Subject: Two-finger gripper for loading machines

We supply handling units to machine builders, who fit them to robots that load lathes and mills. We need a pneumatic parallel gripper with two fingers, 1,500 a year.

Each jaw travels 10 mm, in step with the other, in 0.1 s at most, and repeats within 0.02 mm. At 6 bar the jaws together grip with 870 N, measured at the jaws. They carry a 4.35 kg workpiece by friction of 0.1, with a factor of two. Customers' fingers are up to 135 mm long. Each jaw bears 2,430 N along the finger, and static moments of 79 Nm about the travel, 104 Nm about the cross axis and 72 Nm about the finger's axis.

Our adapter plate measures 120 x 50 mm. Only air fittings may overhang it. Height is 62 mm at most, mass 1.1 kg. The plate has M6 bolts on 66 x 38 mm, 10 mm centring sleeves on one diagonal, and two air holes 66 mm apart on the long centre line. Some customers bolt with M5 from the jaw side, or with M6 from the side, 66 mm apart and 25 mm below the plate. Others want G1/8 hoses at the front. Existing fingers take two M6 screws with 10 mm sleeves per jaw, 20 mm apart, the inner one 23.2 mm from the centre when closed.

It must take 4 mm round magnetic switches or 8 mm inductive ones. Work is dry but dusty, 5 to 90 °C, IP40, and some customers will feed sealing air to the jaw guide. Supply is filtered air, 6.5 bar at most. The cell has a check valve that keeps pressure in the gripper if the supply fails.

You are a machining shop, so please plan without casting tools, and for one fitter with hand tools.

## Design

**Getting 870 N out of a 50 mm width**

The grip and the adapter plate's width pull against each other, so I start there. The working load is 870 N at 6 bar, 435 N a jaw. The static moments are harsher on the guide than the grip is, 104 Nm against 435 N x 0.135 m = 59 Nm, and I size the guide by them.

The first question is where the cylinder goes. Two pistons lying along the travel, coupled by a rack and pinion, are the obvious flat layout. At the 62 mm height limit, with the guide taking the lowest 21 mm and 3 mm walls, a 35 mm bore fits: 962 mm² x 0.6 MPa is 577 N each, which is enough. But the side bolts pass through the full width 33 mm from the centre. Between their 11 mm counterbores and two 3 mm walls I have 49 mm. The two strokes take 20 of that, and the rest must hold two pistons, their seals and a pinion, with racks still to reach the jaws. Tooth play comes on top. I stand one piston upright instead, square to the travel, and turn its motion with a wedge.

A round bore is easiest to machine. The front and rear walls need 5 mm, because the 4 mm switches lie in grooves in the front one, so the bore can be 40 mm. Less the 12 mm rod that is 1,144 mm² and 687 N, too little. Stretching the bore to an oval of 49 x 40 mm gives 1,504 mm² on the closing side, hence 903 N. The oval also keeps the piston from turning.

**The wedge's slope**

With flanks at 45 degrees the piston would travel 10 mm. At a friction of 0.11, and with friction in the guide counted, the jaws would get only 0.69 of the thrust, about 610 N. Each further millimetre of piston travel costs height but adds force. I settle on 14 mm for 10, which is 35.5 degrees. The ratio is (cos a - 0.11 sin a)/(sin a + 0.11 cos a) - 0.11 = 1.008. With 20 N allowed for seal drag, 883 x 1.008 = 890 N. The margin is thin: at a friction of 0.12 the grip is 862 N.

The wedge must pull as well as push, so each side carries a T-shaped wing in a slanted T-slot of its jaw. Closed is the worst position, with only 4.8 mm of the wing's height still in the jaw. The flank there is 5.9 mm along the slope and 6.5 mm wide, and a normal force of about 760 N, reckoned without friction, gives 20 MPa. That is easy for hardened steel and calls for grease. The wedge and its rod are one piece of O1 tool steel, milled, hardened and ground. The jaws are 16MnCr5, case hardened and ground. Flank play is 0.06 mm.

**The guide**

I let the steel jaws slide directly in a T-slot in the housing. A steel housing would suit the guide, but the aluminium one weighs about 0.4 kg, and in steel it would come to nearly 1.1 kg alone. So it is 7075-T6, milled from bar and hard anodised. The slot's head is 26.8 x 12 mm, and the jaw is 48.7 mm long. Fully open it ends at 59.4 mm, still inside the 60 mm half-length, so it never loses support.

Each lip carries over about 3 mm of width. An axial 2,430 N gives about 9 MPa on average. It acts between the finger screws, 8.4 mm outward of the jaw's middle, so the outer end sees about 18 MPa. The 104 Nm moment is the hard case: over a couple arm of two thirds of the 47 mm flat length it makes 3,300 N, with a peak near 46 MPa at the jaw's end. The 79 Nm moment gives about 25 MPa and the 72 Nm about 18 MPa.

The jaw-side bolts need 9 mm counterbores, and these leave only 1.1 mm of wall beside the slot. The lip has to carry its load round that place.

**Cylinder, cover and air**

The cylinder is milled straight into the housing and polished for a quad ring. A collar on its floor guides and seals the rod. The piston is cupped, so its skirt drops round the collar and the height is used twice. Open, the piston lands on the collar, with its skirt 0.2 mm above the cylinder floor and the wedge 0.24 mm above the plate that covers it; closed, its shoulder meets the cover's spigot.

The cover sits in a 5.5 mm recess, flat under the adapter plate. At 6.5 bar it is pushed off with 1,617 x 0.65 = 1,050 N, about 260 N for each of four M4 screws. Its roof is 2.3 mm thick. As a clamped oval plate it sees about 45 MPa at the edge, and a fillet of 0.76 mm softens the corner. Where the air drilling breaks into the hollow only 1.2 mm of roof remains. I estimate about 105 MPa at the worst notch, to be proved by pressure cycling.

Air enters by the two base ports without hoses, each with an O-ring that the plate squeezes by 20%. A slanted drilling joins each to a G1/8 front port, plugged here. The closing air enters through an undercut at the cylinder floor that stays below the piston seal even at the lowest position. A third front port, M5, leads sealing air into the T-slot.

With the cell's check valve I leave out springs that would hold the jaws shut; they would need a deeper cover. The price is that the grip is lost if the gripper itself leaks. A falling part can hurt someone, so the manual must say that a held part is set down before anyone reaches into the cell. The hazard stays open: I have to ask the buyer whether the cell's guard keeps people out while a part is held. If not, springs must go in.

**Seeing the jaws**

Magnets in the piston serve the 4 mm switches. I choose grade N42SH for 90 °C. The 8 mm switches stand in split brackets on the end walls and look down through the shoulder at a steel cam on each jaw, 0.8 mm away. With the cam gone they see the jaw 6.1 mm away. A small spindle shifts the cam, and a screw locks it. There are no electrics in the gripper itself; the switches' cables bend out sideways under the adapter plate, those from the grooves through a notch in the cover.

**Making and assembling 1,500 a year**

Nearly everything is milled from bar. The plate over the wedge is laser-cut stainless sheet, and the cam spindle is headed from wire. Seals, screws, plugs, magnets and the ball that shuts the cover's drilling are bought.

The fitter puts in the rod seal, then slides the jaws in from both ends. With each jaw about 14 mm open, one push on the wedge from the jaw face enters both wings and draws the jaws in. The piston goes on from above and is held by one M6 countersunk screw. Cover, plate, brackets and plugs follow. For service, with the gripper off its plate, the four cover screws give access to the piston and its seal.

**Check against the brief**

- Stroke: met at nominal sizes, and one wedge moves both jaws in step. The play on both flanks takes 2 x 0.06/cos 35.5° = 0.15 mm of a jaw's travel at each reversal, so a piston stroke of 14 mm would leave only 9.85 mm. The piston therefore travels 14.3 mm, for 14.3 x 10/14 - 0.15 = 10.06 mm, and its seal sits high enough to stay above the undercut. Tolerances may take only 0.09 mm of the piston's travel; their chain is still to be added up.
- Stroke time: to be tested. At the intended 280 mm/s, 14.3 mm takes 0.05 s.
- Grip: to be tested. It works out at 890 N against 870 at a friction of 0.11, but at only 862 N at 0.12, so it depends on good grease. Above 0.117 the wedge needs a longer piston stroke, for which 7 mm of height is free.
- Workpiece: 87 N of holding friction against 43 N of weight is a factor of 2.0 at the jaws. With 135 mm fingers it is missed. The tilting finger adds guide friction of about 2 x 0.11 x 150/32, as much again as the finger force, so half the grip is lost and the factor falls to about 1. Shorter fingers lose less, but the 2.0 has nothing to spare, so to carry 4.35 kg at a friction of 0.1 fingers of any length must hold the part by its shape. The brief asks for friction, so the buyer has yet to say whether that will do; otherwise the grip must about double.
- Static loads: to be tested. Taken one at a time the guide pressures peak at 46 MPa, where 7075-T6 yields above 400, but the axial load and the first two moments together add up to about 90 MPa at one corner of a lip, and the lip is weakest beside the counterbores, where its bending must be calculated before release.
- Repeatability: to be tested. Guide play of 0.08 mm in height lets a 135 mm finger move about 0.25 mm at its tip, but the grip always takes it up the same way.
- Size: met, 120 x 50 x 55 mm; only the port plugs overhang, by 2.5 mm.
- Mass: met, against 1.1 kg. I carry 0.99 kg until the first one is weighed; the pieces add up nearer 0.80 kg.
- Plate, bolts, fingers and air: met. M6 on 66 x 38 mm, 10 mm sleeves on a diagonal, air holes 66 mm apart, M5 from the jaw face, side M6 25 mm below the plate, G1/8 in front; finger screws at 23.2 and 43.2 mm, with 10 mm sleeves.
- Switches: both kinds fit, but an 8 mm one has only 33 mm from its ledge to the plate, cable bend included, so it must be a short type. The switching points are to be tested.
- Temperature: materials chosen for it, seal life at 90 °C to be tested. IP40: to be tested, as the slot has no wipers.
- Tooling: met, as no piece is cast. Volume: not shown until the machine hours are reckoned. Assembly by one fitter: to be tried on the first batch.

Three more thin places are mine. The front port's drilling comes within 0.8 mm of the cylinder, its thread comes within 0.6 mm of a mounting bolt's counterbore, and the ledge that stops the inductive switch is 0.4 mm thick, so the switch must be set down gently and then clamped.

design.py (build123d, millimetres) builds the pieces and their assembly, and ends with product, the parts list, where each made piece names the folder of its shop programs. Its other words: bodies: what moves as one, the first standing still; joins: how the copies of a body hold; joints: a tree, each at 0 in the pose drawn; stops: copies that meet at the end of a range; loops: pins that close a linkage; order: each copy with the way it comes from, and how far; show: about six seconds of the product at work; stands: false if it is held, hung or bolted down; mounted: what a wall, door or bench holds; along: threaded on before the wire is fixed; part_of: the larger machine; carries: the load of its use; yearly: how many are made in a year; spec: the ratings, loads, sizes and flows of such a product; aside: pushed off its place meanwhile; drives: what moves each axis; tools: tool points with their payload. Part 1 of 2:

FILE: design.py
"""Pneumatic two-finger parallel gripper, size 100: a double-acting oval piston drives both jaws through a wedge hook.

x is the jaws' travel and z the piston's axis. The finger pads lie at z = 0 and the jaws are closed.
"""
from math import atan2, cos, degrees, hypot, pi, radians, sin, tan

from build123d import *


SIDES = (1, -1)
LEAD_IN = 0.4
DRILL_POINT = 140
PITCH = {2: 0.4, 2.5: 0.45, 3: 0.5, 4: 0.7, 5: 0.8, 6: 1}


def four(x, y):
    return [(x, y), (-x, y), (-x, -y), (x, -y)]


# Housing, outside
LENGTH, WIDTH, HEIGHT = 120, 50, 55
FACE_Z, SHOULDER_Z, SEAT_Z = 1.2, 31, 49.5
BLOCK_LENGTH, RECESS_LENGTH = 81, 55
SHOULDER_FILLET = 0.76
CORNER_X, CORNER_Y = 3, 1.7
BEVEL_MID, BEVEL_END, BEVEL_FLAT = 0.3, 2.3, 30
BEVEL_STATIONS = [(-LENGTH / 2, BEVEL_END), (-BEVEL_FLAT / 2, BEVEL_MID), (BEVEL_FLAT / 2, BEVEL_MID), (LENGTH / 2, BEVEL_END)]
SCALLOP_WIDTH, SCALLOP_DEPTH = 20, 1.5
SCALLOP_R = SCALLOP_WIDTH ** 2 / (8 * SCALLOP_DEPTH) + SCALLOP_DEPTH / 2
LABEL_AT, LABEL_LENGTH, LABEL_WIDTH = (-30, 12.9), 43.2, 11.2
LABEL_THICK, LABEL_GAP = 0.25, 0.25

# T-slot guide
SLOT_WIDTH, NECK_WIDTH = 26.8, 18.4
LIP_Z, ROOF_Z, LIP_CHAMFER = 9, 21, 0.7
RELIEF_WIDTH, RELIEF_DEPTH = 13, 0.2
GUIDE_PLAY = 0.04  # each side, before the housing's coat

# Mounting: M6 from the base or ISO 4762 M5 from the jaw face, ISO 4762 M6 across, 10 H7 centring sleeves
MOUNT_X, MOUNT_Y = 33, 19
MOUNT_HOLES = four(MOUNT_X, MOUNT_Y)
MOUNT_CBORE, MOUNT_CBORE_Z = 9, 36.3
MOUNT_THREAD, MOUNT_CORE, MOUNT_TAP_DEPTH = 6, 5.1, 14  # the core lets an M5 screw pass
SLEEVE_D, SLEEVE_DEPTH = 10, 3
SLEEVE_HOLES = [(s * MOUNT_X, -s * MOUNT_Y) for s in SIDES]
# The feet swell into the cover's recess round the sleeve seats. The rear boss is the larger, so the cover seats one way round only
BOSS_RADII, BOSS_BLEND = (6.5, 8), 4.2
CROSS_HOLES = [(s * MOUNT_X, 30) for s in SIDES]
CROSS_CBORE = 11
CROSS_D, CROSS_CBORE_DEPTH = 6.6, 25

# Wedge hook; its flanks are measured square to the slope, from the middle of the head's underside
JAW_STROKE = 10
SLOPE = 10 / 14  # the jaw's travel for the piston's
PISTON_STROKE = 14.3  # 0.3 more than the slope needs, as the flanks' play takes 0.15 of each jaw's travel
JAW_RANGE = PISTON_STROKE * SLOPE  # before that play is taken off
WEDGE_ANGLE = degrees(atan2(SLOPE, 1))
WEDGE_SIN, WEDGE_COS = sin(radians(WEDGE_ANGLE)), cos(radians(WEDGE_ANGLE))
WEDGE_Z, WEDGE_HEIGHT, WEDGE_WIDTH, WEB_WIDTH = 16.2, 6.5, 14, 7
CORE_FLANK, PULL_FLANK, PUSH_FLANK = 4.7, 9.2, 13.4
FLANK_PLAY, WEDGE_CLEAR = 0.06, 0.25  # the ground wings run in slots that are finish-milled before hardening
WING_RISE, WING_CHAMFER, WING_FLARE = 4, 0.5, 0.7
WING_FOOT = PUSH_FLANK / WEDGE_COS
WING_TIP = WING_FOOT + WING_RISE * SLOPE
JAW_ENTRY = 14  # the wings' tapered noses find their slots with each jaw this far open, give or take 1.4
POCKET_LENGTH, POCKET_WIDTH, POCKET_R, POCKET_Z = 45, 14.8, 4.2, 23
ROD_BORE, ROD_PLAY, ROD_END_Z = 12, 0.05, 48
ROD_D, ROD_TOP = ROD_BORE - ROD_PLAY, ROD_END_Z - WEDGE_Z
ROD_THREAD, ROD_TAP_DEPTH = 6, 9.5

# Cylinder; each oval is given by the radius of its ends
OVAL_X, BORE_R, FLOOR_Z = 4.5, 20, 25.7  # the wall is polished to Ra 0.4 for the quad ring
SEAL_LEAD, SEAL_LEAD_ANGLE = 0.8, 30
SEAL_LEAD_WIDTH = SEAL_LEAD * tan(radians(SEAL_LEAD_ANGLE))
COLLAR_D, COLLAR_Z = 16.6, 29.7
ROD_GROOVE_D, ROD_GROOVE_WIDTH, ROD_GROOVE_Z = 14.4, 2, 27.5  # for an O-ring 12 x 1.5

# Piston, measured from its skirt's edge
PISTON_R, RIM_HEIGHT, CROWN_R, PISTON_HEIGHT = 19.9, 5.8, 18, 12
CUP_R, CUP_DEPTH = 17.3, 3.8
PISTON_Z = COLLAR_Z + PISTON_STROKE - CUP_DEPTH
QUAD_CORD, QUAD_ROOT_R, QUAD_GROOVE_WIDTH, QUAD_Z = 1.78, 18.5, 2.4, 3.4
MAGNET_D, MAGNET_HEIGHT, MAGNET_POCKET = 5, 3, 5.1
MAGNETS = [(0, s * 14.3) for s in SIDES]
PISTON_HOLE, PISTON_CSK = 6.6, 13.44  # for ISO 10642 M6
HUB_GROOVE_Z = 5.9  # a second O-ring 12 x 1.5 shuts the way through the screw's hole
FLUTES, FLUTE_R = four(16.5, 14.6), 3.5  # they let air past the crown

# Cylinder cover, measured from its seat
COVER_GAP, COVER_THICK = 0.2, 5.3
COVER_LENGTH, COVER_WIDTH = RECESS_LENGTH - 2 * COVER_GAP, WIDTH - 2 * COVER_GAP
COVER_SCREWS, COVER_THREAD, COVER_HOLE = four(16.8, 20.2), 4, 4.5
COVER_TAP_DEPTH = 9.5
NOTCH_WIDTH, NOTCH_FLOOR, HEAD_SEAT = 7.5, 2.1, 1.7
CABLE_NOTCH_LENGTH, CABLE_NOTCH_R, CABLE_NOTCH_Y = 14.2, 5, -25.7
SPIGOT_R, HOLLOW_R, HOLLOW_TOP, HOLLOW_FILLET = 19.95, 18.3, 3, 0.76
SPIGOT_LENGTH = SEAT_Z - PISTON_Z - RIM_HEIGHT
COVER_CORD, SPIGOT_ROOT_R, SPIGOT_GROOVE_WIDTH, SPIGOT_GROOVE_Z = 1, 19.2, 1.4, -1.7  # for an O-ring 43 x 1

# Air: A (left) opens, B (right) closes. It comes in by the base ports (M5); the front ports (G1/8 to ISO 228) and the purge port (M5)
# are plugged. Where hoses go to the front ports, set screws plug the base ports instead
PORT_X, PORT_Z = 24.5, 40
PORTS = [(s * PORT_X, PORT_Z) for s in SIDES]
PORT_THREAD, PORT_PITCH, PORT_CORE = 9.728, 0.907, 8.8
# To DIN 3852-2: a bottoming tap leaves 8 of full thread, and the milled front is the sealing face, flat over 15
PORT_TAP_DEPTH, PORT_DEPTH = 9.8, 11.2
PLUG_D, PLUG_HEAD, PLUG_SHANK, PLUG_KEY = 14, 2, 6.5, 5
PLUG_RING_D, PLUG_RING_BORE, PLUG_RING_THICK = 12.6, 9.9, 0.5
PURGE_AT, PURGE_THREAD = (0, 5), 5
PURGE_TAP_DEPTH, PURGE_PLUG_LENGTH = 6.5, 5
AIR_D, CLEAR_BORE = 3, 2.5  # the passages, and their narrowest corner; they empty the cylinder in 0.04 s
TRANSFER_X, TRANSFER_Y = 23.4, -15
TRANSFERS = [(s * TRANSFER_X, TRANSFER_Y) for s in SIDES]
TRANSFER_DEPTHS = (23.2, 10)  # B to the cylinder floor, A to its port
TRANSFER_SEAT_D, TRANSFER_SEAT_DEPTH = 6.4, 1.2  # for an O-ring 3 x 1.5
TRANSFER_R = hypot(TRANSFER_X - OVAL_X, TRANSFER_Y)
GALLERY_D, GALLERY_HEIGHT, GALLERY_R = 15, 2.2, 16.8
COVER_RISER_DEPTH, COVER_AIR_Y, COVER_AIR_Z, COVER_AIR_DEPTH = 3.6, -14.1, COVER_THICK / 2, 17
COVER_AIR_D, BALL_D, BALL_SINK = 2.93, 3, 0.1  # the cover's cross hole is reamed, and shut by a pressed ball
BASE_PORT_X, BASE_PORT_DEPTH, BASE_THREAD, BASE_TAP_DEPTH = 33, 16.8, 5, 8
BASE_PORTS = [(s * BASE_PORT_X, 0) for s in SIDES]
BASE_SEAT_D, BASE_SEAT_DEPTH = 8, 1.2  # for an O-ring 5 x 1.5
LINK_ANGLE, LINK_LENGTH = 23, 16

# Base jaw
JAW_INNER, PAD_INNER, JAW_OUTER, PAD_WIDTH = 0.5, 17.5, 49.2, 17.8
JAW_WIDTH = SLOT_WIDTH - 2 * GUIDE_PLAY
JAW_LIP_Z, JAW_TOP_Z = LIP_Z + GUIDE_PLAY, ROOF_Z - GUIDE_PLAY
JAW_CHAMFER = 1
JAW_FILLET = 0.76
RUN_OUT, RUN_OUT_ANGLE = 0.7, 30  # the guide faces fall away at both ends, which leads the jaw in and draws grease under it
RUN_OUT_TIP = RUN_OUT + JAW_FILLET / tan(radians(RUN_OUT_ANGLE))
GREASE_D, GREASE_DEPTH, GREASE_Y = 2, 0.4, 11.2
GREASE_POCKETS = [(n * JAW_STROKE, s * GREASE_Y) for s in SIDES for n in (1, 2, 3, 4)[::s]]
TONGUE_Z, MOUTH_CHAMFER = 2, 0.8
FINGER_X, FINGER_PITCH = 23.2, 20
FINGER_HOLES = [(FINGER_X, 0), (FINGER_X + FINGER_PITCH, 0)]
FINGER_THREAD, FINGER_TAP_DEPTH = 6, 11.5

# Switch cam in a channel of the jaw, set to report "closed". A captive spindle draws it up to 12.7 inward against a spring, where it
# reports "open". Both lie in a gutter beside the switch's face, so the switch sees the cam 0.8 away, or the channel's floor 6.1 away.
# The lock screw pinches the slit cam, whose two leaves then jam on the spindle's thread
CHANNEL_X, CHANNEL_Y, CHANNEL_Z, CHANNEL_R = 27.5, 6, 15.5, 4.2
SPINDLE_Y, SPINDLE_Z, GUTTER_WIDTH = -6.6, 15.2, 4.4
GUTTER_Y, GUTTER_Z = SPINDLE_Y - GUTTER_WIDTH / 2, SPINDLE_Z - GUTTER_WIDTH / 2
KEEP_WIDTH, KEEP_LENGTH = 2.5, 6.7  # the H-shaped slot that holds the spindle's head and seats the spring
SPINDLE_X, SPINDLE_HEAD_D, SPINDLE_HEAD, SPINDLE_NECK_D, SPINDLE_NECK = 25.5, 4.2, 2.3, 2.2, 2
SPINDLE_LENGTH = JAW_OUTER - SPINDLE_X
SPINDLE_THREAD, SPINDLE_SLOT, SPINDLE_SLOT_DEPTH = 2.5, 0.5, 0.7
SPINDLE_THREAD_END = SPINDLE_LENGTH - SPINDLE_SLOT_DEPTH
KEEP_SLOTS = [(SPINDLE_X - KEEP_WIDTH / 2, SPINDLE_Y), (CHANNEL_X + KEEP_WIDTH / 2, SPINDLE_Y)]
CAM_SPRING_D, CAM_SPRING_WIRE, CAM_SPRING_COILS, CAM_SPRING_FREE = 4, 0.3, 9, 22

# The cam itself, measured from the spindle's axis
CAM_LENGTH, CAM_HEIGHT, CAM_PLAY, CAM_RELIEF_R = 5, 5.3, 0.1, 1.25
CAM_X, CAM_LUG, CAM_SIDE = JAW_OUTER - CAM_LENGTH, GUTTER_WIDTH / 2 - CAM_PLAY, CHANNEL_Y - CAM_PLAY - SPINDLE_Y
CAM_SOLE = CHANNEL_Z - SPINDLE_Z
CAM_SLIT, CAM_HINGE = 0.5, 2
LOCK_AT = (6.2, CAM_SOLE + CAM_HEIGHT / 2)
LOCK_THREAD, LOCK_HOLE, LOCK_HEAD = 2, 2.2, 3.8  # for ISO 14581 M2

# Cover plate over the wedge
PLATE_LENGTH, PLATE_WIDTH, PLATE_R, PLATE_GAP = 33.2, 45.8, 5, 0.3
PLATE_THICK = 0.46
PLATE_SCREWS, PLATE_THREAD = four(11.5, 18.5), 3
DIMPLE_D, PLATE_HEAD, PLATE_HEAD_RIM = 6.5, 5.6, 0.1
DIMPLE_BACK_D = DIMPLE_D + 2 * PLATE_THICK * tan(radians(45 / 2))
PLATE_HOLE, PLATE_TAP_DEPTH = 4, 7

# C-slots for 4 mm round magnetic switches, and the stop in the left one
C_SLOT_D, C_SLOT_Y, C_SLOT_END_Z = 4.3, -23.7, 9.3
C_SLOT_END_D, C_SLOT_END_DEPTH, C_SLOT_END_R = 3.4, 3.4, 1.6  # the slot's round end has no undercut
C_SLOTS = [(s * 3, C_SLOT_Y) for s in SIDES]
STOP_D, STOP_LENGTH, STOP_FLAT, STOP_Z, STOP_THREAD = 4.2, 5, 1.2, 27, 2.5
STOP_SCREW_LENGTH, STOP_SCREW_TIP = 3, 1.9  # its point bears on the slot's floor

# Brackets for M8 inductive switches
BRACKET_THICK, BRACKET_HEIGHT, BRACKET_Z, SLIT = 13.5, 16, 39.8, 1.6
SENSOR_X = BLOCK_LENGTH / 2 - SCALLOP_DEPTH + BRACKET_THICK / 2
SENSORS = [(s * SENSOR_X, 0) for s in SIDES]
SENSOR_BORE, SENSOR_HOLE = 8, 8.5
SENSOR_STOP_Z, SENSOR_WINDOW = 21.6, 6.6  # the rim of the switch's barrel stops on a ledge above the slot's roof
BRACKET_SCREW_Y, BRACKET_SCREW_PITCH = 6.5, 7.5
BRACKET_FIXINGS = [(BRACKET_SCREW_Y, s * BRACKET_SCREW_PITCH / 2) for s in SIDES]
BRACKET_CLAMP = (-BRACKET_SCREW_Y, 0)
BRACKET_THREAD, BRACKET_HOLE, BRACKET_CBORE, BRACKET_CBORE_DEPTH = 3, 3.2, 6, 3.2
BRACKET_TAP_DEPTH = 8.5  # from the end wall

# Bought parts
CORD = 1.5  # of the round O-rings
PISTON_SCREW_LENGTH, COVER_SCREW_LENGTH, PLATE_SCREW_LENGTH = 12, 10, 6
BRACKET_SCREW_LENGTH, CLAMP_SCREW_LENGTH = 16, 8

WORKING_BAR, MOST_BAR = 6, 6.5
CLOSING_AREA = pi * BORE_R ** 2 + 4 * OVAL_X * BORE_R - pi * ROD_D ** 2 / 4
AIR_THRUST, GRIP, AXIAL_LOAD = round(CLOSING_AREA * WORKING_BAR / 10), 870, 2430
ROLL_MOMENT, PITCH_MOMENT, YAW_MOMENT, LONGEST_FINGER = 79_000, 104_000, 72_000, 135  # N mm about x, y and z, and mm

UP = (Align.CENTER, Align.CENTER, Align.MIN)
DOWN = (Align.CENTER, Align.CENTER, Align.MAX)
FRONT = Plane.XZ.offset(WIDTH / 2)
BACK = Plane((0, WIDTH / 2, 0), x_dir=(-1, 0, 0), z_dir=(0, 1, 0))


def level(z):
    return Plane.XY.offset(z)


def underside(z):
    return Plane((0, 0, z), x_dir=(1, 0, 0), z_dir=(0, 0, -1))


def toward_transfer(side, r):
    """The point at r from the centre of the bore's round end, on the way to that side's transfer hole."""
    share = r / TRANSFER_R
    return side * (OVAL_X + (TRANSFER_X - OVAL_X) * share), TRANSFER_Y * share


def link_drilling(side):
    """Start and direction of the drilling from the bottom of a front port to its base port."""
    way = Vector(side * sin(radians(LINK_ANGLE)), cos(radians(LINK_ANGLE)), 0)
    return Vector(side * BASE_PORT_X, 0, PORT_Z) - way * LINK_LENGTH, way


def flank_x(size, z):
    """Where the flank of that size lies at z above the wedge's underside."""
    return (size + z * WEDGE_SIN) / WEDGE_COS


def wing_flare(side):
    """Both ends of the lead-in at the top of a pulling flank."""
    low = WEDGE_HEIGHT - WING_FLARE
    return [(side * flank_x(PULL_FLANK, low), low), (side * (flank_x(PULL_FLANK, WEDGE_HEIGHT) + WING_FLARE), WEDGE_HEIGHT)]


def point_length(d):
    return d / 2 / tan(radians(DRILL_POINT / 2))


def core_d(thread):
    return thread - PITCH[thread]


def core_depth(thread, tap_depth):
    return tap_depth + 2 * PITCH[thread]


def bore(plane, spots, d, depth):
    """Flat-bottomed holes into a face."""
    with Locations(plane), Locations(*spots):
        Cylinder(d / 2, depth, align=DOWN, mode=Mode.SUBTRACT)


def countersink(plane, spots, d, depth=None):
    with Locations(plane), Locations(*spots):
        Cone(0, d / 2, depth or d / 2, align=DOWN, mode=Mode.SUBTRACT)


def drill(plane, spots, d, depth):
    """Blind holes that end in the drill's point."""
    bore(plane, spots, d, depth)
    countersink(plane.offset(-depth), spots, d, point_length(d))


def tap(plane, spots, thread, depth):
    drill(plane, spots, core_d(thread), core_depth(thread, depth))
    bore(plane, spots, thread, depth)


def sleeve_seat(plane, spots):
    bore(plane, spots, SLEEVE_D, SLEEVE_DEPTH)
    countersink(plane, spots, SLEEVE_D + 2 * LEAD_IN)


def oval(z, r, inner=None):
    with BuildSketch(level(z)) as outline:
        SlotCenterToCenter(2 * OVAL_X, 2 * r)
        if inner:
            SlotCenterToCenter(2 * OVAL_X, 2 * inner, mode=Mode.SUBTRACT)
    return outline.sketch


def recess_outline(z, gap, width):
    """The room between the housing's feet and their bosses, less a gap."""
    with BuildSketch(level(z)) as outline:
        Rectangle(RECESS_LENGTH - 2 * gap, 2 * WIDTH)
        for spot, r in zip(SLEEVE_HOLES, BOSS_RADII):
            with Locations(spot):
                Circle(r + gap, mode=Mode.SUBTRACT)
        fillet([v for v in outline.vertices() if abs(v.Y) < WIDTH - 1 and abs(v.X) > RECESS_LENGTH / 2 - gap - 0.01], BOSS_BLEND - gap)
        Rectangle(LENGTH, width, mode=Mode.INTERSECT)
    return outline.sketch


def slanted_band(y, z, inner, outer, side=1):
    """The strip between two flanks of a wedge whose underside lies at z."""
    with BuildSketch(Plane.XZ.offset(-y)) as band:
        with Locations(Location((0, z), -side * WEDGE_ANGLE)), Locations((side * (inner + outer) / 2, 0)):
            Rectangle(outer - inner, WIDTH)
    return band.sketch


def six_lobe(z, across):
    """A hexalobular socket to ISO 10664, by its size across the lobes."""
    with BuildSketch(level(z)) as socket:
        Circle(across / 2)
        with PolarLocations(0.54 * across, 6):
            Circle(0.19 * across, mode=Mode.SUBTRACT)
    return socket.sketch


def make_housing():
    with BuildPart() as housing:
        # Guide block with bevelled corners, and the cylinder block with a scallop in each end wall
        with BuildSketch(level(FACE_Z)):
            x, y = LENGTH / 2, WIDTH / 2
            end = [(x - CORNER_X, -y), (x, CORNER_Y - y), (x, y - CORNER_Y), (x - CORNER_X, y)]
            Polygon(*end, *[(-u, -v) for u, v in end], align=None)
        extrude(amount=SHOULDER_Z - FACE_Z)
        with BuildSketch(level(SHOULDER_Z)):
            Rectangle(BLOCK_LENGTH, WIDTH)
            with Locations(*[(s * (BLOCK_LENGTH / 2 - SCALLOP_DEPTH + SCALLOP_R), 0) for s in SIDES]):
                Circle(SCALLOP_R, mode=Mode.SUBTRACT)
        extrude(amount=HEIGHT - SHOULDER_Z)
        shoulder = housing.edges().filter_by_position(Axis.Z, SHOULDER_Z - 0.01, SHOULDER_Z + 0.01)
        fillet([e for e in shoulder if abs(e.center().X) < BLOCK_LENGTH / 2 + 0.01], SHOULDER_FILLET)
        extrude(recess_outline(SEAT_Z, 0, WIDTH), HEIGHT - SEAT_Z, mode=Mode.SUBTRACT)

        # The chamfers on the jaw face's long edges widen toward the ends
        for s in SIDES:
            for x, size in BEVEL_STATIONS:
                with BuildSketch(Plane.YZ.offset(x)):
                    with Locations((s * (WIDTH / 2 + BEVEL_END - size), FACE_Z - 1)):
                        RegularPolygon(BEVEL_END + 1, 4)
            loft(ruled=True, mode=Mode.SUBTRACT)

        # T-slot, with the pocket for the wedge's head and the recess for the cover plate
        with BuildSketch(Plane.YZ):
            half = [(NECK_WIDTH / 2, 0), (NECK_WIDTH / 2, LIP_Z - LIP_CHAMFER), (NECK_WIDTH / 2 + LIP_CHAMFER, LIP_Z),
                    (SLOT_WIDTH / 2, LIP_Z), (SLOT_WIDTH / 2, ROOF_Z), (RELIEF_WIDTH / 2, ROOF_Z),
                    (RELIEF_WIDTH / 2, ROOF_Z + RELIEF_DEPTH)]
            Polygon(*half, *[(-y, z) for y, z in reversed(half)], align=None)
        extrude(amount=LENGTH / 2, both=True, mode=Mode.SUBTRACT)
        with BuildSketch(level(ROOF_Z)):
            RectangleRounded(POCKET_LENGTH, POCKET_WIDTH, POCKET_R)
        extrude(amount=POCKET_Z - ROOF_Z, mode=Mode.SUBTRACT)
        with BuildSketch(level(FACE_Z)):
            RectangleRounded(PLATE_LENGTH + 2 * PLATE_GAP, PLATE_WIDTH + 2 * PLATE_GAP, PLATE_R + PLATE_GAP)
        extrude(amount=PLATE_THICK, mode=Mode.SUBTRACT)
        tap(underside(FACE_Z + PLATE_THICK), PLATE_SCREWS, PLATE_THREAD, PLATE_TAP_DEPTH)
        countersink(underside(FACE_Z + PLATE_THICK), PLATE_SCREWS, DIMPLE_BACK_D)

        # Oval cylinder with its rod collar
        extrude(oval(FLOOR_Z, BORE_R), SEAT_Z - FLOOR_Z, mode=Mode.SUBTRACT)
        extrude(oval(SEAT_Z - SEAL_LEAD, BORE_R), SEAL_LEAD, taper=-SEAL_LEAD_ANGLE, mode=Mode.SUBTRACT)
        with Locations(level(FLOOR_Z)):
            Cylinder(COLLAR_D / 2, COLLAR_Z - FLOOR_Z, align=UP)
        bore(level(COLLAR_Z), [(0, 0)], ROD_BORE, COLLAR_Z - POCKET_Z)
        countersink(underside(POCKET_Z), [(0, 0)], ROD_BORE + 2 * LEAD_IN)
        with Locations(level(ROD_GROOVE_Z)):
            Cylinder(ROD_GROOVE_D / 2, ROD_GROOVE_WIDTH, mode=Mode.SUBTRACT)
        tap(level(SEAT_Z), COVER_SCREWS, COVER_THREAD, COVER_TAP_DEPTH)

        # Mounting holes, along the piston's axis and across
        bore(underside(FACE_Z), MOUNT_HOLES, MOUNT_CBORE, MOUNT_CBORE_Z - FACE_Z)
        bore(level(HEIGHT), MOUNT_HOLES, MOUNT_CORE, HEIGHT - MOUNT_CBORE_Z)
        bore(level(HEIGHT), MOUNT_HOLES, MOUNT_THREAD, MOUNT_TAP_DEPTH)
        sleeve_seat(level(HEIGHT), SLEEVE_HOLES)
        bore(FRONT, CROSS_HOLES, CROSS_CBORE, CROSS_CBORE_DEPTH)
        bore(FRONT, CROSS_HOLES, CROSS_D, WIDTH)
        sleeve_seat(BACK, CROSS_HOLES)

        # Front ports and purge port
        drill(FRONT, PORTS, PORT_CORE, PORT_DEPTH)
        bore(FRONT, PORTS, PORT_THREAD, PORT_TAP_DEPTH)
        bore(FRONT, [PURGE_AT], core_d(PURGE_THREAD), WIDTH / 2)
        bore(FRONT, [PURGE_AT], PURGE_THREAD, PURGE_TAP_DEPTH)

        # Air passages from the base ports to the front ports, and on to both sides of the piston
        drill(level(HEIGHT), BASE_PORTS, core_d(BASE_THREAD), BASE_PORT_DEPTH)
        bore(level(HEIGHT), BASE_PORTS, BASE_THREAD, BASE_TAP_DEPTH)
        bore(level(HEIGHT), BASE_PORTS, BASE_SEAT_D, BASE_SEAT_DEPTH)
        for side, spot, depth in zip(SIDES, TRANSFERS, TRANSFER_DEPTHS):
            start, way = link_drilling(side)
            drill(Plane(start - way, z_dir=-way), [(0, 0)], AIR_D, LINK_LENGTH + 1)
            drill(level(SEAT_Z), [spot], AIR_D, depth)
        bore(level(SEAT_Z), TRANSFERS, TRANSFER_SEAT_D, TRANSFER_SEAT_DEPTH)
        bore(level(FLOOR_Z + GALLERY_HEIGHT), [toward_transfer(1, GALLERY_R)], GALLERY_D, GALLERY_HEIGHT)

        # Switch slots, switch holes, bracket threads and the label's recess
        drill(level(SEAT_Z), C_SLOTS, C_SLOT_D, SEAT_Z - C_SLOT_END_Z)
        with BuildPart(FRONT, mode=Mode.SUBTRACT) as slot_ends:
            with Locations(*[(x, C_SLOT_END_Z) for x, _ in C_SLOTS]):
                Cylinder(C_SLOT_END_D / 2, C_SLOT_END_DEPTH, align=DOWN)
            fillet(slot_ends.edges().group_by(Axis.Y)[-1], C_SLOT_END_R)
        bore(level(SHOULDER_Z), SENSORS, SENSOR_HOLE, SHOULDER_Z - SENSOR_STOP_Z)
        bore(level(SHOULDER_Z), SENSORS, SENSOR_WINDOW, SHOULDER_Z - ROOF_Z)
        for s in SIDES:
            wall = Plane((s * BLOCK_LENGTH / 2, 0, BRACKET_Z), x_dir=(0, 1, 0), z_dir=(s, 0, 0))
            tap(wall, BRACKET_FIXINGS, BRACKET_THREAD, BRACKET_TAP_DEPTH)
        with BuildSketch(FRONT), Locations(LABEL_AT):
            SlotOverall(LABEL_LENGTH + 2 * LABEL_GAP, LABEL_WIDTH + 2 * LABEL_GAP)
        extrude(amount=-LABEL_THICK, mode=Mode.SUBTRACT)
    return housing.part


def make_base_jaw():
    with BuildPart() as jaw:
        # Guide head, with a run-out at each end
        with BuildSketch(Plane.YZ.offset(JAW_INNER + RUN_OUT)) as section:
            with Locations((0, JAW_LIP_Z)):
                Rectangle(JAW_WIDTH, JAW_TOP_Z - JAW_LIP_Z, align=(Align.CENTER, Align.MIN))
            chamfer(section.vertices().group_by(Axis.Y)[-1], JAW_CHAMFER)
            chamfer(section.vertices().group_by(Axis.Y)[0], LEAD_IN)
        extrude(amount=JAW_OUTER - JAW_INNER - 2 * RUN_OUT)
        for end in jaw.faces().filter_by(Axis.X):
            extrude(end, RUN_OUT, taper=RUN_OUT_ANGLE)

        # Neck with a fillet at its root, where the run-outs end
        root = [(s * (PAD_WIDTH / 2 + JAW_FILLET), JAW_LIP_Z - JAW_FILLET) for s in SIDES]
        with BuildSketch(Plane.YZ.offset(JAW_INNER)):
            Rectangle(PAD_WIDTH, JAW_LIP_Z, align=(Align.CENTER, Align.MIN))
            with Locations((0, JAW_LIP_Z)):
                Rectangle(PAD_WIDTH + 2 * JAW_FILLET, 2 * JAW_FILLET)
            with Locations(*root):
                Circle(JAW_FILLET, mode=Mode.SUBTRACT)
        extrude(amount=JAW_OUTER - JAW_INNER)
        for end in (Plane.YZ.offset(JAW_OUTER), Plane((JAW_INNER, 0, 0), x_dir=(0, -1, 0), z_dir=(-1, 0, 0))):
            countersink(end, root, 2 * RUN_OUT_TIP * tan(radians(RUN_OUT_ANGLE)), RUN_OUT_TIP)
        drill(underside(JAW_LIP_Z), GREASE_POCKETS, GREASE_D, GREASE_DEPTH)

        # The tongue runs behind the cover plate
        Box(2 * PAD_INNER, PAD_WIDTH, TONGUE_Z, align=UP, mode=Mode.SUBTRACT)

        # Slanted T-slot for the wedge's wing, web and core, with a lead-in at its mouth
        floor = PUSH_FLANK + FLANK_PLAY
        for inner, outer, width in ((PULL_FLANK - FLANK_PLAY, floor, WEDGE_WIDTH), (0, floor, WEB_WIDTH),
                                    (-floor, CORE_FLANK + WEDGE_CLEAR, WEDGE_WIDTH)):
            extrude(slanted_band(0, WEDGE_Z, inner, outer), width / 2 + WEDGE_CLEAR, both=True, mode=Mode.SUBTRACT)
        with BuildSketch(Plane.XZ), Locations((flank_x(floor, TONGUE_Z - WEDGE_Z), TONGUE_Z)):
            RegularPolygon(MOUTH_CHAMFER, 4)
        extrude(amount=PAD_WIDTH / 2, both=True, mode=Mode.SUBTRACT)

        # Finger mounting: M6 with 10 mm centring sleeves
        tap(underside(0), FINGER_HOLES, FINGER_THREAD, FINGER_TAP_DEPTH)
        sleeve_seat(underside(0), FINGER_HOLES)

        # Channel of the switch cam, and the gutter and keep of its spindle
        with BuildSketch(level(CHANNEL_Z)), Locations((JAW_OUTER, (CHANNEL_Y + GUTTER_Y) / 2)):
            RectangleRounded(2 * (JAW_OUTER - CHANNEL_X), CHANNEL_Y - GUTTER_Y, CHANNEL_R)
        extrude(amount=ROOF_Z - CHANNEL_Z, mode=Mode.SUBTRACT)
        with BuildSketch(level(GUTTER_Z)):
            with Locations(*KEEP_SLOTS):
                SlotOverall(KEEP_LENGTH, KEEP_WIDTH, rotation=90)
            for start, width in zip(KEEP_SLOTS, (KEEP_WIDTH, GUTTER_WIDTH)):
                with Locations(start):
                    Rectangle(JAW_OUTER, width, align=(Align.MIN, Align.CENTER))
        extrude(amount=ROOF_Z - GUTTER_Z, mode=Mode.SUBTRACT)
    return jaw.part


def make_wedge_hook():
    """Head with two T-shaped wings that taper to a nose, in one piece with the piston rod"""
    with BuildPart() as wedge:
        with BuildSketch(Plane.XZ):
            half = [(WING_FOOT, 0), (WING_TIP, WING_RISE), (WING_TIP, WEDGE_HEIGHT)]
            Polygon(*half, *[(-x, z) for x, z in reversed(half)], align=None)
        extrude(amount=WEDGE_WIDTH / 2, both=True)
        for side, face in four(1, 1):
            groove = slanted_band(face * WEDGE_WIDTH / 2, 0, CORE_FLANK, PULL_FLANK, side)
            extrude(groove, (WEDGE_WIDTH - WEB_WIDTH) / 2, both=True, mode=Mode.SUBTRACT)
            with BuildSketch(Plane.XZ.offset(-face * WEDGE_WIDTH / 2)):
                low, high = wing_flare(side)
                Polygon(*[low, high, (low[0], WEDGE_HEIGHT)][::side], align=None)
            extrude(amount=(WEDGE_WIDTH - WEB_WIDTH) / 2, both=True, mode=Mode.SUBTRACT)
        chamfer([e for e in wedge.edges().group_by(Axis.Z)[-1] if abs(e.center().X) > wing_flare(1)[1][0] + 0.01], WING_CHAMFER)
        with BuildSketch(Plane.XZ):
            Polygon((0, WEDGE_HEIGHT), (ROD_D / 2, WEDGE_HEIGHT), (ROD_D / 2, ROD_TOP - SEAL_LEAD),
                    (ROD_D / 2 - SEAL_LEAD_WIDTH, ROD_TOP), (0, ROD_TOP), align=None)
        revolve(axis=Axis.Z)
        tap(level(ROD_TOP), [(0, 0)], ROD_THREAD, ROD_TAP_DEPTH)
    return wedge.part


def make_piston():
    """Oval cup whose crown runs inside the cover's spigot"""
    with BuildPart() as piston:
        extrude(oval(0, PISTON_R), RIM_HEIGHT)
        extrude(oval(0, CROWN_R), PISTON_HEIGHT)
        rims = piston.edges().group_by(Axis.Z)
        chamfer(rims[0] + rims[-1], LEAD_IN)
        extrude(oval(QUAD_Z, BORE_R, QUAD_ROOT_R), QUAD_GROOVE_WIDTH / 2, both=True, mode=Mode.SUBTRACT)
        extrude(oval(0, CUP_R), CUP_DEPTH, mode=Mode.SUBTRACT)
        bore(underside(CUP_DEPTH), MAGNETS, MAGNET_POCKET, MAGNET_HEIGHT)
        bore(underside(0), [(0, 0)], ROD_BORE, ROD_END_Z - PISTON_Z)
        countersink(underside(CUP_DEPTH), [(0, 0)], ROD_BORE + 2 * LEAD_IN)
        with Locations(level(HUB_GROOVE_Z)):
            Cylinder(ROD_GROOVE_D / 2, ROD_GROOVE_WIDTH, mode=Mode.SUBTRACT)
        bore(level(PISTON_HEIGHT), [(0, 0)], PISTON_HOLE, PISTON_HEIGHT)
        countersink(level(PISTON_HEIGHT), [(0, 0)], PISTON_CSK)
        bore(level(PISTON_HEIGHT), FLUTES, 2 * FLUTE_R, PISTON_HEIGHT - RIM_HEIGHT)
    return piston.part


def make_cylinder_cover():
    with BuildPart() as cover:
        extrude(recess_outline(0, COVER_GAP, COVER_WIDTH), COVER_THICK)

        # Hollow spigot with its seal groove
        extrude(oval(0, SPIGOT_R), -SPIGOT_LENGTH)
        chamfer(cover.edges().group_by(Axis.Z)[0], LEAD_IN)
        extrude(oval(SPIGOT_GROOVE_Z, BORE_R, SPIGOT_ROOT_R), SPIGOT_GROOVE_WIDTH / 2, both=True, mode=Mode.SUBTRACT)
        extrude(oval(-SPIGOT_LENGTH, HOLLOW_R), SPIGOT_LENGTH + HOLLOW_TOP, mode=Mode.SUBTRACT)
        fillet(cover.edges().filter_by_position(Axis.Z, HOLLOW_TOP - 0.01, HOLLOW_TOP + 0.01), HOLLOW_FILLET)

        # Notches for the screw heads, and one over the switch slots
        with BuildSketch(level(NOTCH_FLOOR)):
            for x, y in COVER_SCREWS:
                SlotCenterPoint((x, y / abs(y) * WIDTH / 2), (x, y), NOTCH_WIDTH)
        extrude(amount=COVER_THICK, mode=Mode.SUBTRACT)
        bore(level(NOTCH_FLOOR), COVER_SCREWS, NOTCH_WIDTH, NOTCH_FLOOR - HEAD_SEAT)
        bore(level(NOTCH_FLOOR), COVER_SCREWS, COVER_HOLE, NOTCH_FLOOR)
        with BuildSketch(), Locations((0, CABLE_NOTCH_Y)):
            SlotOverall(CABLE_NOTCH_LENGTH, 2 * CABLE_NOTCH_R)
        extrude(amount=COVER_THICK, mode=Mode.SUBTRACT)

        # Air from port A to the top of the piston: a riser, and a cross hole from the cover's end that runs on past the hollow's fillet
        drill(underside(0), [(-TRANSFER_X, -TRANSFER_Y)], AIR_D, COVER_RISER_DEPTH)
        drill(Plane((-COVER_LENGTH / 2, COVER_AIR_Y, COVER_AIR_Z), z_dir=(-1, 0, 0)), [(0, 0)], COVER_AIR_D, COVER_AIR_DEPTH)
    return cover.part


def make_cover_plate():
    with BuildPart() as plate:
        with BuildSketch():
            RectangleRounded(PLATE_LENGTH, PLATE_WIDTH, PLATE_R)
        extrude(amount=PLATE_THICK)

        # Dimples take the screw heads and locate the plate
        with Locations(level(PLATE_THICK)), Locations(*PLATE_SCREWS):
            Cone(DIMPLE_BACK_D / 2, 0, DIMPLE_BACK_D / 2, align=UP)
        bore(underside(0), PLATE_SCREWS, PLATE_HOLE, DIMPLE_D)
        countersink(underside(0), PLATE_SCREWS, DIMPLE_D)
    return plate.part


def make_sensor_bracket():
    with BuildPart() as bracket:
        with BuildSketch():
            Rectangle(BRACKET_THICK, SCALLOP_WIDTH)
            with Locations((SCALLOP_R - BRACKET_THICK / 2, 0)):
                Circle(SCALLOP_R, mode=Mode.INTERSECT)
            Circle(SENSOR_BORE / 2, mode=Mode.SUBTRACT)
            Rectangle(SLIT, SCALLOP_WIDTH, align=(Align.CENTER, Align.MAX), mode=Mode.SUBTRACT)
        extrude(amount=BRACKET_HEIGHT / 2, both=True)
        for end in (level(BRACKET_HEIGHT / 2), underside(-BRACKET_HEIGHT / 2)):
            countersink(end, [(0, 0)], SENSOR_BORE + 2 * LEAD_IN)
        face = Plane.YZ.offset(BRACKET_THICK / 2)
        bore(face, [*BRACKET_FIXINGS, BRACKET_CLAMP], BRACKET_CBORE, BRACKET_CBORE_DEPTH)
        bore(face, BRACKET_FIXINGS, BRACKET_HOLE, BRACKET_THICK)
        bore(face, [BRACKET_CLAMP], BRACKET_HOLE, BRACKET_THICK / 2)
        bore(face, [BRACKET_CLAMP], BRACKET_THREAD, BRACKET_THICK)
    return bracket.part


def make_switch_cam():
    """Target of the inductive switch, with a lug that reaches down to the spindle"""
    with BuildPart() as cam:
        with BuildSketch(Plane.YZ):
            top = CAM_SOLE + CAM_HEIGHT
            Polygon((-CAM_LUG, -CAM_LUG), (CAM_LUG, -CAM_LUG), (CAM_LUG, CAM_SOLE), (CAM_SIDE, CAM_SOLE), (CAM_SIDE, top), (-CAM_LUG, top), align=None)
            with Locations((CAM_LUG + CAM_RELIEF_R, CAM_SOLE)):
                Circle(CAM_RELIEF_R, mode=Mode.SUBTRACT)
        extrude(amount=CAM_LENGTH)
        face = Plane.YZ.offset(CAM_LENGTH)
        bore(face, [(0, 0)], SPINDLE_THREAD, CAM_LENGTH)
        bore(face, [LOCK_AT], LOCK_THREAD, CAM_LENGTH)
        bore(face, [LOCK_AT], LOCK_HOLE, CAM_LENGTH / 2)
        countersink(face, [LOCK_AT], LOCK_HEAD)
        with Locations((CAM_LENGTH / 2, CAM_SIDE - CAM_HINGE, 0)):
            Box(CAM_SLIT, WIDTH, WIDTH, align=(Align.CENTER, Align.MAX, Align.CENTER), mode=Mode.SUBTRACT)
    return cam.part


def make_cam_spindle():
    """Screw with a plain head, turned by a slot in its dog point"""
    with BuildPart() as spindle:
        Cylinder(SPINDLE_HEAD_D / 2, SPINDLE_HEAD, align=DOWN)
        Cylinder(SPINDLE_NECK_D / 2, SPINDLE_LENGTH, align=UP)
        with Locations(level(SPINDLE_NECK)):
            Cylinder(SPINDLE_THREAD / 2, SPINDLE_THREAD_END - SPINDLE_NECK, align=UP)
        with Locations(level(SPINDLE_LENGTH)):
            Box(SPINDLE_HEAD_D, SPINDLE_SLOT, SPINDLE_SLOT_DEPTH, align=DOWN, mode=Mode.SUBTRACT)
    return spindle.part


def make_cam_spring():
    with BuildPart() as spring:
        Cylinder(CAM_SPRING_D / 2, CAM_X - CHANNEL_X, align=UP)
        Hole(CAM_SPRING_D / 2 - CAM_SPRING_WIRE)
    return spring.part


def make_groove_stop():
    with BuildPart() as stop:
        Cylinder(STOP_D / 2, STOP_LENGTH)
        split(bisect_by=Plane.XZ.offset(STOP_FLAT), keep=Keep.BOTTOM)
        bore(Plane.XZ.offset(STOP_FLAT), [(0, 0)], STOP_THREAD, STOP_D)
    return stop.part


def make_label():
    with BuildPart() as label:
        with BuildSketch():
            SlotOverall(LABEL_LENGTH, LABEL_WIDTH)
        extrude(amount=LABEL_THICK)
    return label.part


# Bought parts

def hexagon(z, across_flats):
    with BuildSketch(level(z)) as socket:
        RegularPolygon(across_flats / 2, 6, major_radius=False, rotation=30)
    return socket.sketch


def cap_screw(thread, length, head_d, head, drive, size):
    with BuildPart() as screw:
        Cylinder(head_d / 2, head, align=UP)
        Cylinder(thread / 2, length, align=DOWN)
        rims = screw.edges().filter_by(GeomType.CIRCLE).sort_by(Axis.Z)
        chamfer([rims[0], rims[-1]], thread / 10)
        extrude(drive(head, size), -0.6 * head, mode=Mode.SUBTRACT)
    return screw.part


def countersunk_screw(thread, length, head_d, rim, drive, size):
    with BuildPart() as screw:
        Cylinder(thread / 2, length, align=DOWN)
        chamfer(screw.edges().sort_by(Axis.Z)[0], thread / 10)
        if rim:
            Cylinder(head_d / 2, rim, align=DOWN)
        with Locations(level(-rim)):
            Cone(0, head_d / 2, head_d / 2, align=DOWN)
        extrude(drive(0, size), -0.4 * thread, mode=Mode.SUBTRACT)
    return screw.part


def set_screw(thread, length, drive, size):
    with BuildPart() as screw:
        Cylinder(thread / 2, length, align=DOWN)
        chamfer(screw.edges().filter_by(GeomType.CIRCLE), PITCH[thread] / 2)
        extrude(drive(0, size), -thread / 2, mode=Mode.SUBTRACT)
    return screw.part


def make_port_plug():
    with BuildPart() as plug:
        Cylinder(PLUG_D / 2, PLUG_HEAD, align=UP)
        Cylinder(PORT_THREAD / 2, PLUG_SHANK, align=DOWN)
        rims = plug.edges().filter_by(GeomType.CIRCLE).sort_by(Axis.Z)
        chamfer([rims[0], rims[-1]], LEAD_IN)
        extrude(hexagon(PLUG_HEAD, PLUG_KEY), -PLUG_KEY, mode=Mode.SUBTRACT)
        countersink(level(PLUG_HEAD), [(0, 0)], 1.15 * PLUG_KEY)
    return plug.part


def make_plug_ring():
    with BuildPart() as ring:
        Cylinder(PLUG_RING_D / 2, PLUG_RING_THICK, align=UP)
        Hole(PLUG_RING_BORE / 2)
    return ring.part


def make_magnet():
    with BuildPart() as magnet:
        Cylinder(MAGNET_D / 2, MAGNET_HEIGHT, align=UP)
    return magnet.part


def make_ball_plug():
    with BuildPart() as ball:
        Sphere(BALL_D / 2)
    return ball.part


def o_ring(inner, cord):
    with BuildPart() as ring:
        Torus((inner + cord) / 2, cord / 2)
    return ring.part


def make_cover_seal():
    """O-ring as it lies round the oval spigot."""
    r = SPIGOT_ROOT_R + COVER_CORD / 2
    with BuildPart() as ring:
        with BuildSketch(Plane.YZ), Locations((r, 0)):
            Circle(COVER_CORD / 2)
        sweep(path=oval(0, r).wire())
    return ring.part


def make_piston_seal():
    """Four-lobed ring as it lies round the oval piston."""
    r, lobe = QUAD_ROOT_R + QUAD_CORD / 2, 0.22 * QUAD_CORD
    with BuildPart() as ring:
        with BuildSketch(Plane.YZ), Locations((r, 0)):
            Rectangle(0.8 * QUAD_CORD, 0.8 * QUAD_CORD)
            with GridLocations(QUAD_CORD - 2 * lobe, QUAD_CORD - 2 * lobe, 2, 2):
                Circle(lobe)
        sweep(path=oval(0, r).wire())
    return ring.part

if __name__ == "__main__":
    jaw, cam, spindle, cam_spring = make_base_jaw(), make_switch_cam(), make_cam_spindle(), make_cam_spring()
    bracket, plug, plug_ring, magnet = make_sensor_bracket(), make_port_plug(), make_plug_ring(), make_magnet()
    rod_seal, transfer_seal, base_seal = o_ring(ROD_BORE, CORD), o_ring(AIR_D, CORD), o_ring(BASE_SEAT_D - 2 * CORD, CORD)
    piston_screw = countersunk_screw(ROD_THREAD, PISTON_SCREW_LENGTH, PISTON_CSK, 0, hexagon, 4)
    plate_screw = countersunk_screw(PLATE_THREAD, PLATE_SCREW_LENGTH, PLATE_HEAD, PLATE_HEAD_RIM, six_lobe, 2.4)
    cover_screw = cap_screw(COVER_THREAD, COVER_SCREW_LENGTH, 7, 2.8, hexagon, 2.5)
    bracket_screw = cap_screw(BRACKET_THREAD, BRACKET_SCREW_LENGTH, 5.5, 3, six_lobe, 2.8)
    clamp_screw = cap_screw(BRACKET_THREAD, CLAMP_SCREW_LENGTH, 5.5, 3, six_lobe, 2.8)
    lock_screw = countersunk_screw(LOCK_THREAD, CAM_LENGTH, LOCK_HEAD, 0, six_lobe, 1.75)
    stop_screw = set_screw(STOP_THREAD, STOP_SCREW_LENGTH, hexagon, 1.3)
    purge_plug = set_screw(PURGE_THREAD, PURGE_PLUG_LENGTH, six_lobe, 2.8)

    along_x = Rot(0, 90, 0)
    jaws = [Location(), Rot(0, 0, 180)]
    gutters = [place * Pos(0, SPINDLE_Y, SPINDLE_Z) for place in jaws]
    brackets = [Pos(SENSOR_X, 0, BRACKET_Z), Pos(-SENSOR_X, 0, BRACKET_Z) * Rot(0, 180, 0)]
    bracket_seat = BRACKET_THICK / 2 - BRACKET_CBORE_DEPTH
    plate_head_z = FACE_Z + (DIMPLE_D - PLATE_HEAD) / 2 - PLATE_HEAD_RIM
    stop_x, stop_y = C_SLOTS[1]
    front = FRONT.location

    assembly = Compound(children=[
        Location() * make_housing(),  # Housing-1
        *[place * jaw for place in jaws],  # Base jaw
        *[place * Pos(CAM_X, 0, 0) * cam for place in gutters],  # Switch cam
        *[place * Pos(CHANNEL_X, 0, 0) * along_x * cam_spring for place in gutters],  # Cam spring
        *[place * Pos(SPINDLE_X, 0, 0) * along_x * spindle for place in gutters],  # Cam spindle
        *[place * Pos(JAW_OUTER, *LOCK_AT) * along_x * lock_screw for place in gutters],  # Cam lock screw
        Pos(0, 0, WEDGE_Z) * make_wedge_hook(),  # Wedge hook-1
        *[Pos(0, 0, z) * rod_seal for z in (ROD_GROOVE_Z, PISTON_Z + HUB_GROOVE_Z)],  # Rod seal
        Pos(0, 0, PISTON_Z) * make_piston(),  # Piston-1
        Pos(0, 0, PISTON_Z + QUAD_Z) * make_piston_seal(),  # Piston seal-1
        *[Pos(x, y, PISTON_Z + CUP_DEPTH) * magnet for x, y in MAGNETS],  # Magnet
        Pos(0, 0, PISTON_Z + PISTON_HEIGHT) * piston_screw,  # Piston screw-1
        Pos(0, 0, SEAT_Z) * make_cylinder_cover(),  # Cylinder cover-1
        Pos(BALL_SINK + (BALL_D - COVER_LENGTH) / 2, COVER_AIR_Y, SEAT_Z + COVER_AIR_Z) * make_ball_plug(),  # Ball plug-1
        Pos(0, 0, SEAT_Z + SPIGOT_GROOVE_Z) * make_cover_seal(),  # Cover seal-1
        *[Pos(x, y, SEAT_Z - TRANSFER_SEAT_DEPTH / 2) * transfer_seal for x, y in TRANSFERS],  # Transfer seal
        *[Pos(x, y, SEAT_Z + HEAD_SEAT) * cover_screw for x, y in COVER_SCREWS],  # Cover screw
        Pos(0, 0, FACE_Z) * make_cover_plate(),  # Cover plate-1
        *[Pos(x, y, plate_head_z) * Rot(180, 0, 0) * plate_screw for x, y in PLATE_SCREWS],  # Plate screw
        *[place * bracket for place in brackets],  # Sensor bracket
        *[place * Pos(bracket_seat, *spot) * along_x * bracket_screw for place in brackets for spot in BRACKET_FIXINGS],  # Bracket screw
        *[place * Pos(bracket_seat, *BRACKET_CLAMP) * along_x * clamp_screw for place in brackets],  # Clamp screw
        Pos(stop_x, stop_y, STOP_Z) * make_groove_stop(),  # Groove stop-1
        Pos(stop_x, stop_y + STOP_SCREW_TIP - STOP_SCREW_LENGTH, STOP_Z) * Rot(90, 0, 0) * stop_screw,  # Stop screw-1
        *[front * Pos(x, z) * plug_ring for x, z in PORTS],  # Plug ring
        *[front * Pos(x, z, PLUG_RING_THICK) * plug for x, z in PORTS],  # Port plug
        front * Pos(*PURGE_AT) * purge_plug,  # Purge plug-1
        *[Pos(x, y, HEIGHT - BASE_SEAT_DEPTH + CORD / 2) * base_seal for x, y in BASE_PORTS],  # Base seal
        front * Pos(*LABEL_AT, -LABEL_THICK) * make_label(),  # Label-1
    ])


def copies(name, count):
    return [f"{name}-{n}" for n in range(1, count + 1)]


def put(names, way, travel):
    return {"put": [names] if isinstance(names, str) else names, "from": way, "travel": travel}


def jaw_group(n, side):
    end = [side, 0, 0]
    return {"group": f"jaw {n}", "steps": [
        {"put": [f"Base jaw-{n}"]}, put(f"Cam spindle-{n}", ABOVE, 10), put(f"Cam spring-{n}", end, 25),
        put(f"Switch cam-{n}", end, 10), put(f"Cam lock screw-{n}", end, 25)]}


ABOVE, BELOW, AHEAD, RIGHT, LEFT = [0, 0, 1], [0, 0, -1], [0, -1, 0], [1, 0, 0], [-1, 0, 0]
JAWS = [("right jaw", 1, 1), ("left jaw", 2, -1)]
JAW_PARTS = ["Base jaw", "Switch cam", "Cam spring", "Cam spindle", "Cam lock screw"]
HARD_COAT, SATIN = "#948869 anodised aluminium", "#e2e2e5 stainless steel"


def male(d, pitch, start, length):
    return [{"male": True, "d": d, "pitch": pitch, "from": [0, 0, -start], "to": [0, 0, -length]}]


product = {
    "name": "Pneumatic two-finger parallel gripper",
    "yearly": 1500,
    "pieces": {
        "Housing": {"folder": "housing", "material": "aluminium 7075-T6", "finish": HARD_COAT},
        "Base jaw": {"folder": "base_jaw", "material": "case-hardening steel 16MnCr5", "finish": "blackened steel"},
        "Wedge hook": {"folder": "wedge_hook", "material": "tool steel O1", "finish": "steel"},
        "Piston": {"folder": "piston", "material": "aluminium 7075-T6", "finish": "anodised aluminium"},
        "Cylinder cover": {"folder": "cylinder_cover", "material": "aluminium 7075-T6", "finish": HARD_COAT},
        "Cover plate": {"folder": "cover_plate", "material": "stainless steel 304", "finish": SATIN},
        "Sensor bracket": {"folder": "sensor_bracket", "material": "aluminium 7075-T6", "finish": "#222023 anodised aluminium"},
        "Switch cam": {"folder": "switch_cam", "material": "free-cutting steel 11SMnPb30", "finish": "blackened steel",
                       "threads": [{"male": False, "d": thread, "pitch": PITCH[thread], "from": [0, *spot], "to": [length, *spot]}
                                   for thread, spot, length in ((SPINDLE_THREAD, (0, 0), CAM_LENGTH), (LOCK_THREAD, LOCK_AT, (CAM_LENGTH - CAM_SLIT) / 2))]},
        "Cam spindle": {"folder": "cam_spindle", "material": "cold-heading steel C10C", "finish": "blackened steel",
                        "threads": male(SPINDLE_THREAD, PITCH[SPINDLE_THREAD], -SPINDLE_THREAD_END, -SPINDLE_NECK)},
        "Cam spring": {"folder": "cam_spring", "material": "spring steel", "finish": "steel"},
        "Groove stop": {"folder": "groove_stop", "material": "free-cutting steel 11SMnPb30", "finish": "blackened steel"},
        "Label": {"folder": "label", "material": "PET", "finish": "#173d63 plastic"},
        "Piston screw": {"bought": "ISO10642 M6x12"},  # class 10.9, tightened to 9 N m
        "Cam lock screw": {"bought": "countersunk hexalobular screw ISO 14581 M2x5", "material": "steel", "finish": "blackened steel",
                           "threads": male(LOCK_THREAD, PITCH[LOCK_THREAD], 0.9, CAM_LENGTH)},
        "Stop screw": {"bought": "stainless hexagon socket set screw M2.5x3", "material": "stainless steel", "finish": SATIN,
                       "threads": male(STOP_THREAD, PITCH[STOP_THREAD], 0, STOP_SCREW_LENGTH)},
        "Cover screw": {"bought": "low-head cap screw DIN 7984 M4x10", "material": "steel", "finish": "zinc steel",
                        "threads": male(COVER_THREAD, PITCH[COVER_THREAD], 0, COVER_SCREW_LENGTH)},
        "Plate screw": {"bought": "countersunk hexalobular screw DIN 965 M3x6", "material": "stainless steel", "finish": SATIN,
                        "threads": male(PLATE_THREAD, PITCH[PLATE_THREAD], 1.4, PLATE_SCREW_LENGTH)},
        "Bracket screw": {"bought": "hexalobular cap screw ISO 14579 M3x16", "material": "steel", "finish": "zinc steel",
                          "threads": male(BRACKET_THREAD, PITCH[BRACKET_THREAD], 0, BRACKET_SCREW_LENGTH)},
        "Clamp screw": {"bought": "hexalobular cap screw ISO 14579 M3x8", "material": "steel", "finish": "zinc steel",
                        "threads": male(BRACKET_THREAD, PITCH[BRACKET_THREAD], 0, CLAMP_SCREW_LENGTH)},
        "Port plug": {"bought": "hexagon socket screw plug G1/8", "material": "steel", "finish": "zinc steel",
                      "threads": male(PORT_THREAD, PORT_PITCH, 0, PLUG_SHANK)},
        "Purge plug": {"bought": "hexalobular set screw M5x5", "material": "steel", "finish": "zinc steel",
                       "threads": male(PURGE_THREAD, PITCH[PURGE_THREAD], 0, PURGE_PLUG_LENGTH)},
        "Plug ring": {"bought": "polyamide sealing washer for G1/8", "material": "PA6", "finish": "black plastic"},
        "Piston seal": {"bought": "quad ring 41 x 1.78 NBR 70", "material": "rubber NBR", "finish": "black rubber"},
        "Cover seal": {"bought": "O-ring 43 x 1 NBR 70", "material": "rubber NBR", "finish": "black rubber"},
        "Rod seal": {"bought": "ORING 12x1.5", "material": "rubber NBR"},
        "Transfer seal": {"bought": "ORING 3x1.5", "material": "rubber NBR"},
        "Base seal": {"bought": "ORING 5x1.5", "material": "rubber NBR"},
        "Ball plug": {"bought": "BALL 3"},
        "Magnet": {"bought": "MAGNET 5x3"},  # grade N42SH, as the gripper works up to 90 C
    },
    "bodies": {
        "housing": ["Housing-1"],
        "piston": ["Wedge hook-1", "Piston-1", "Piston seal-1", "Rod seal-2", "Piston screw-1", *copies("Magnet", 2)],
        **{name: [f"{part}-{n}" for part in JAW_PARTS] for name, n, _ in JAWS},
    },
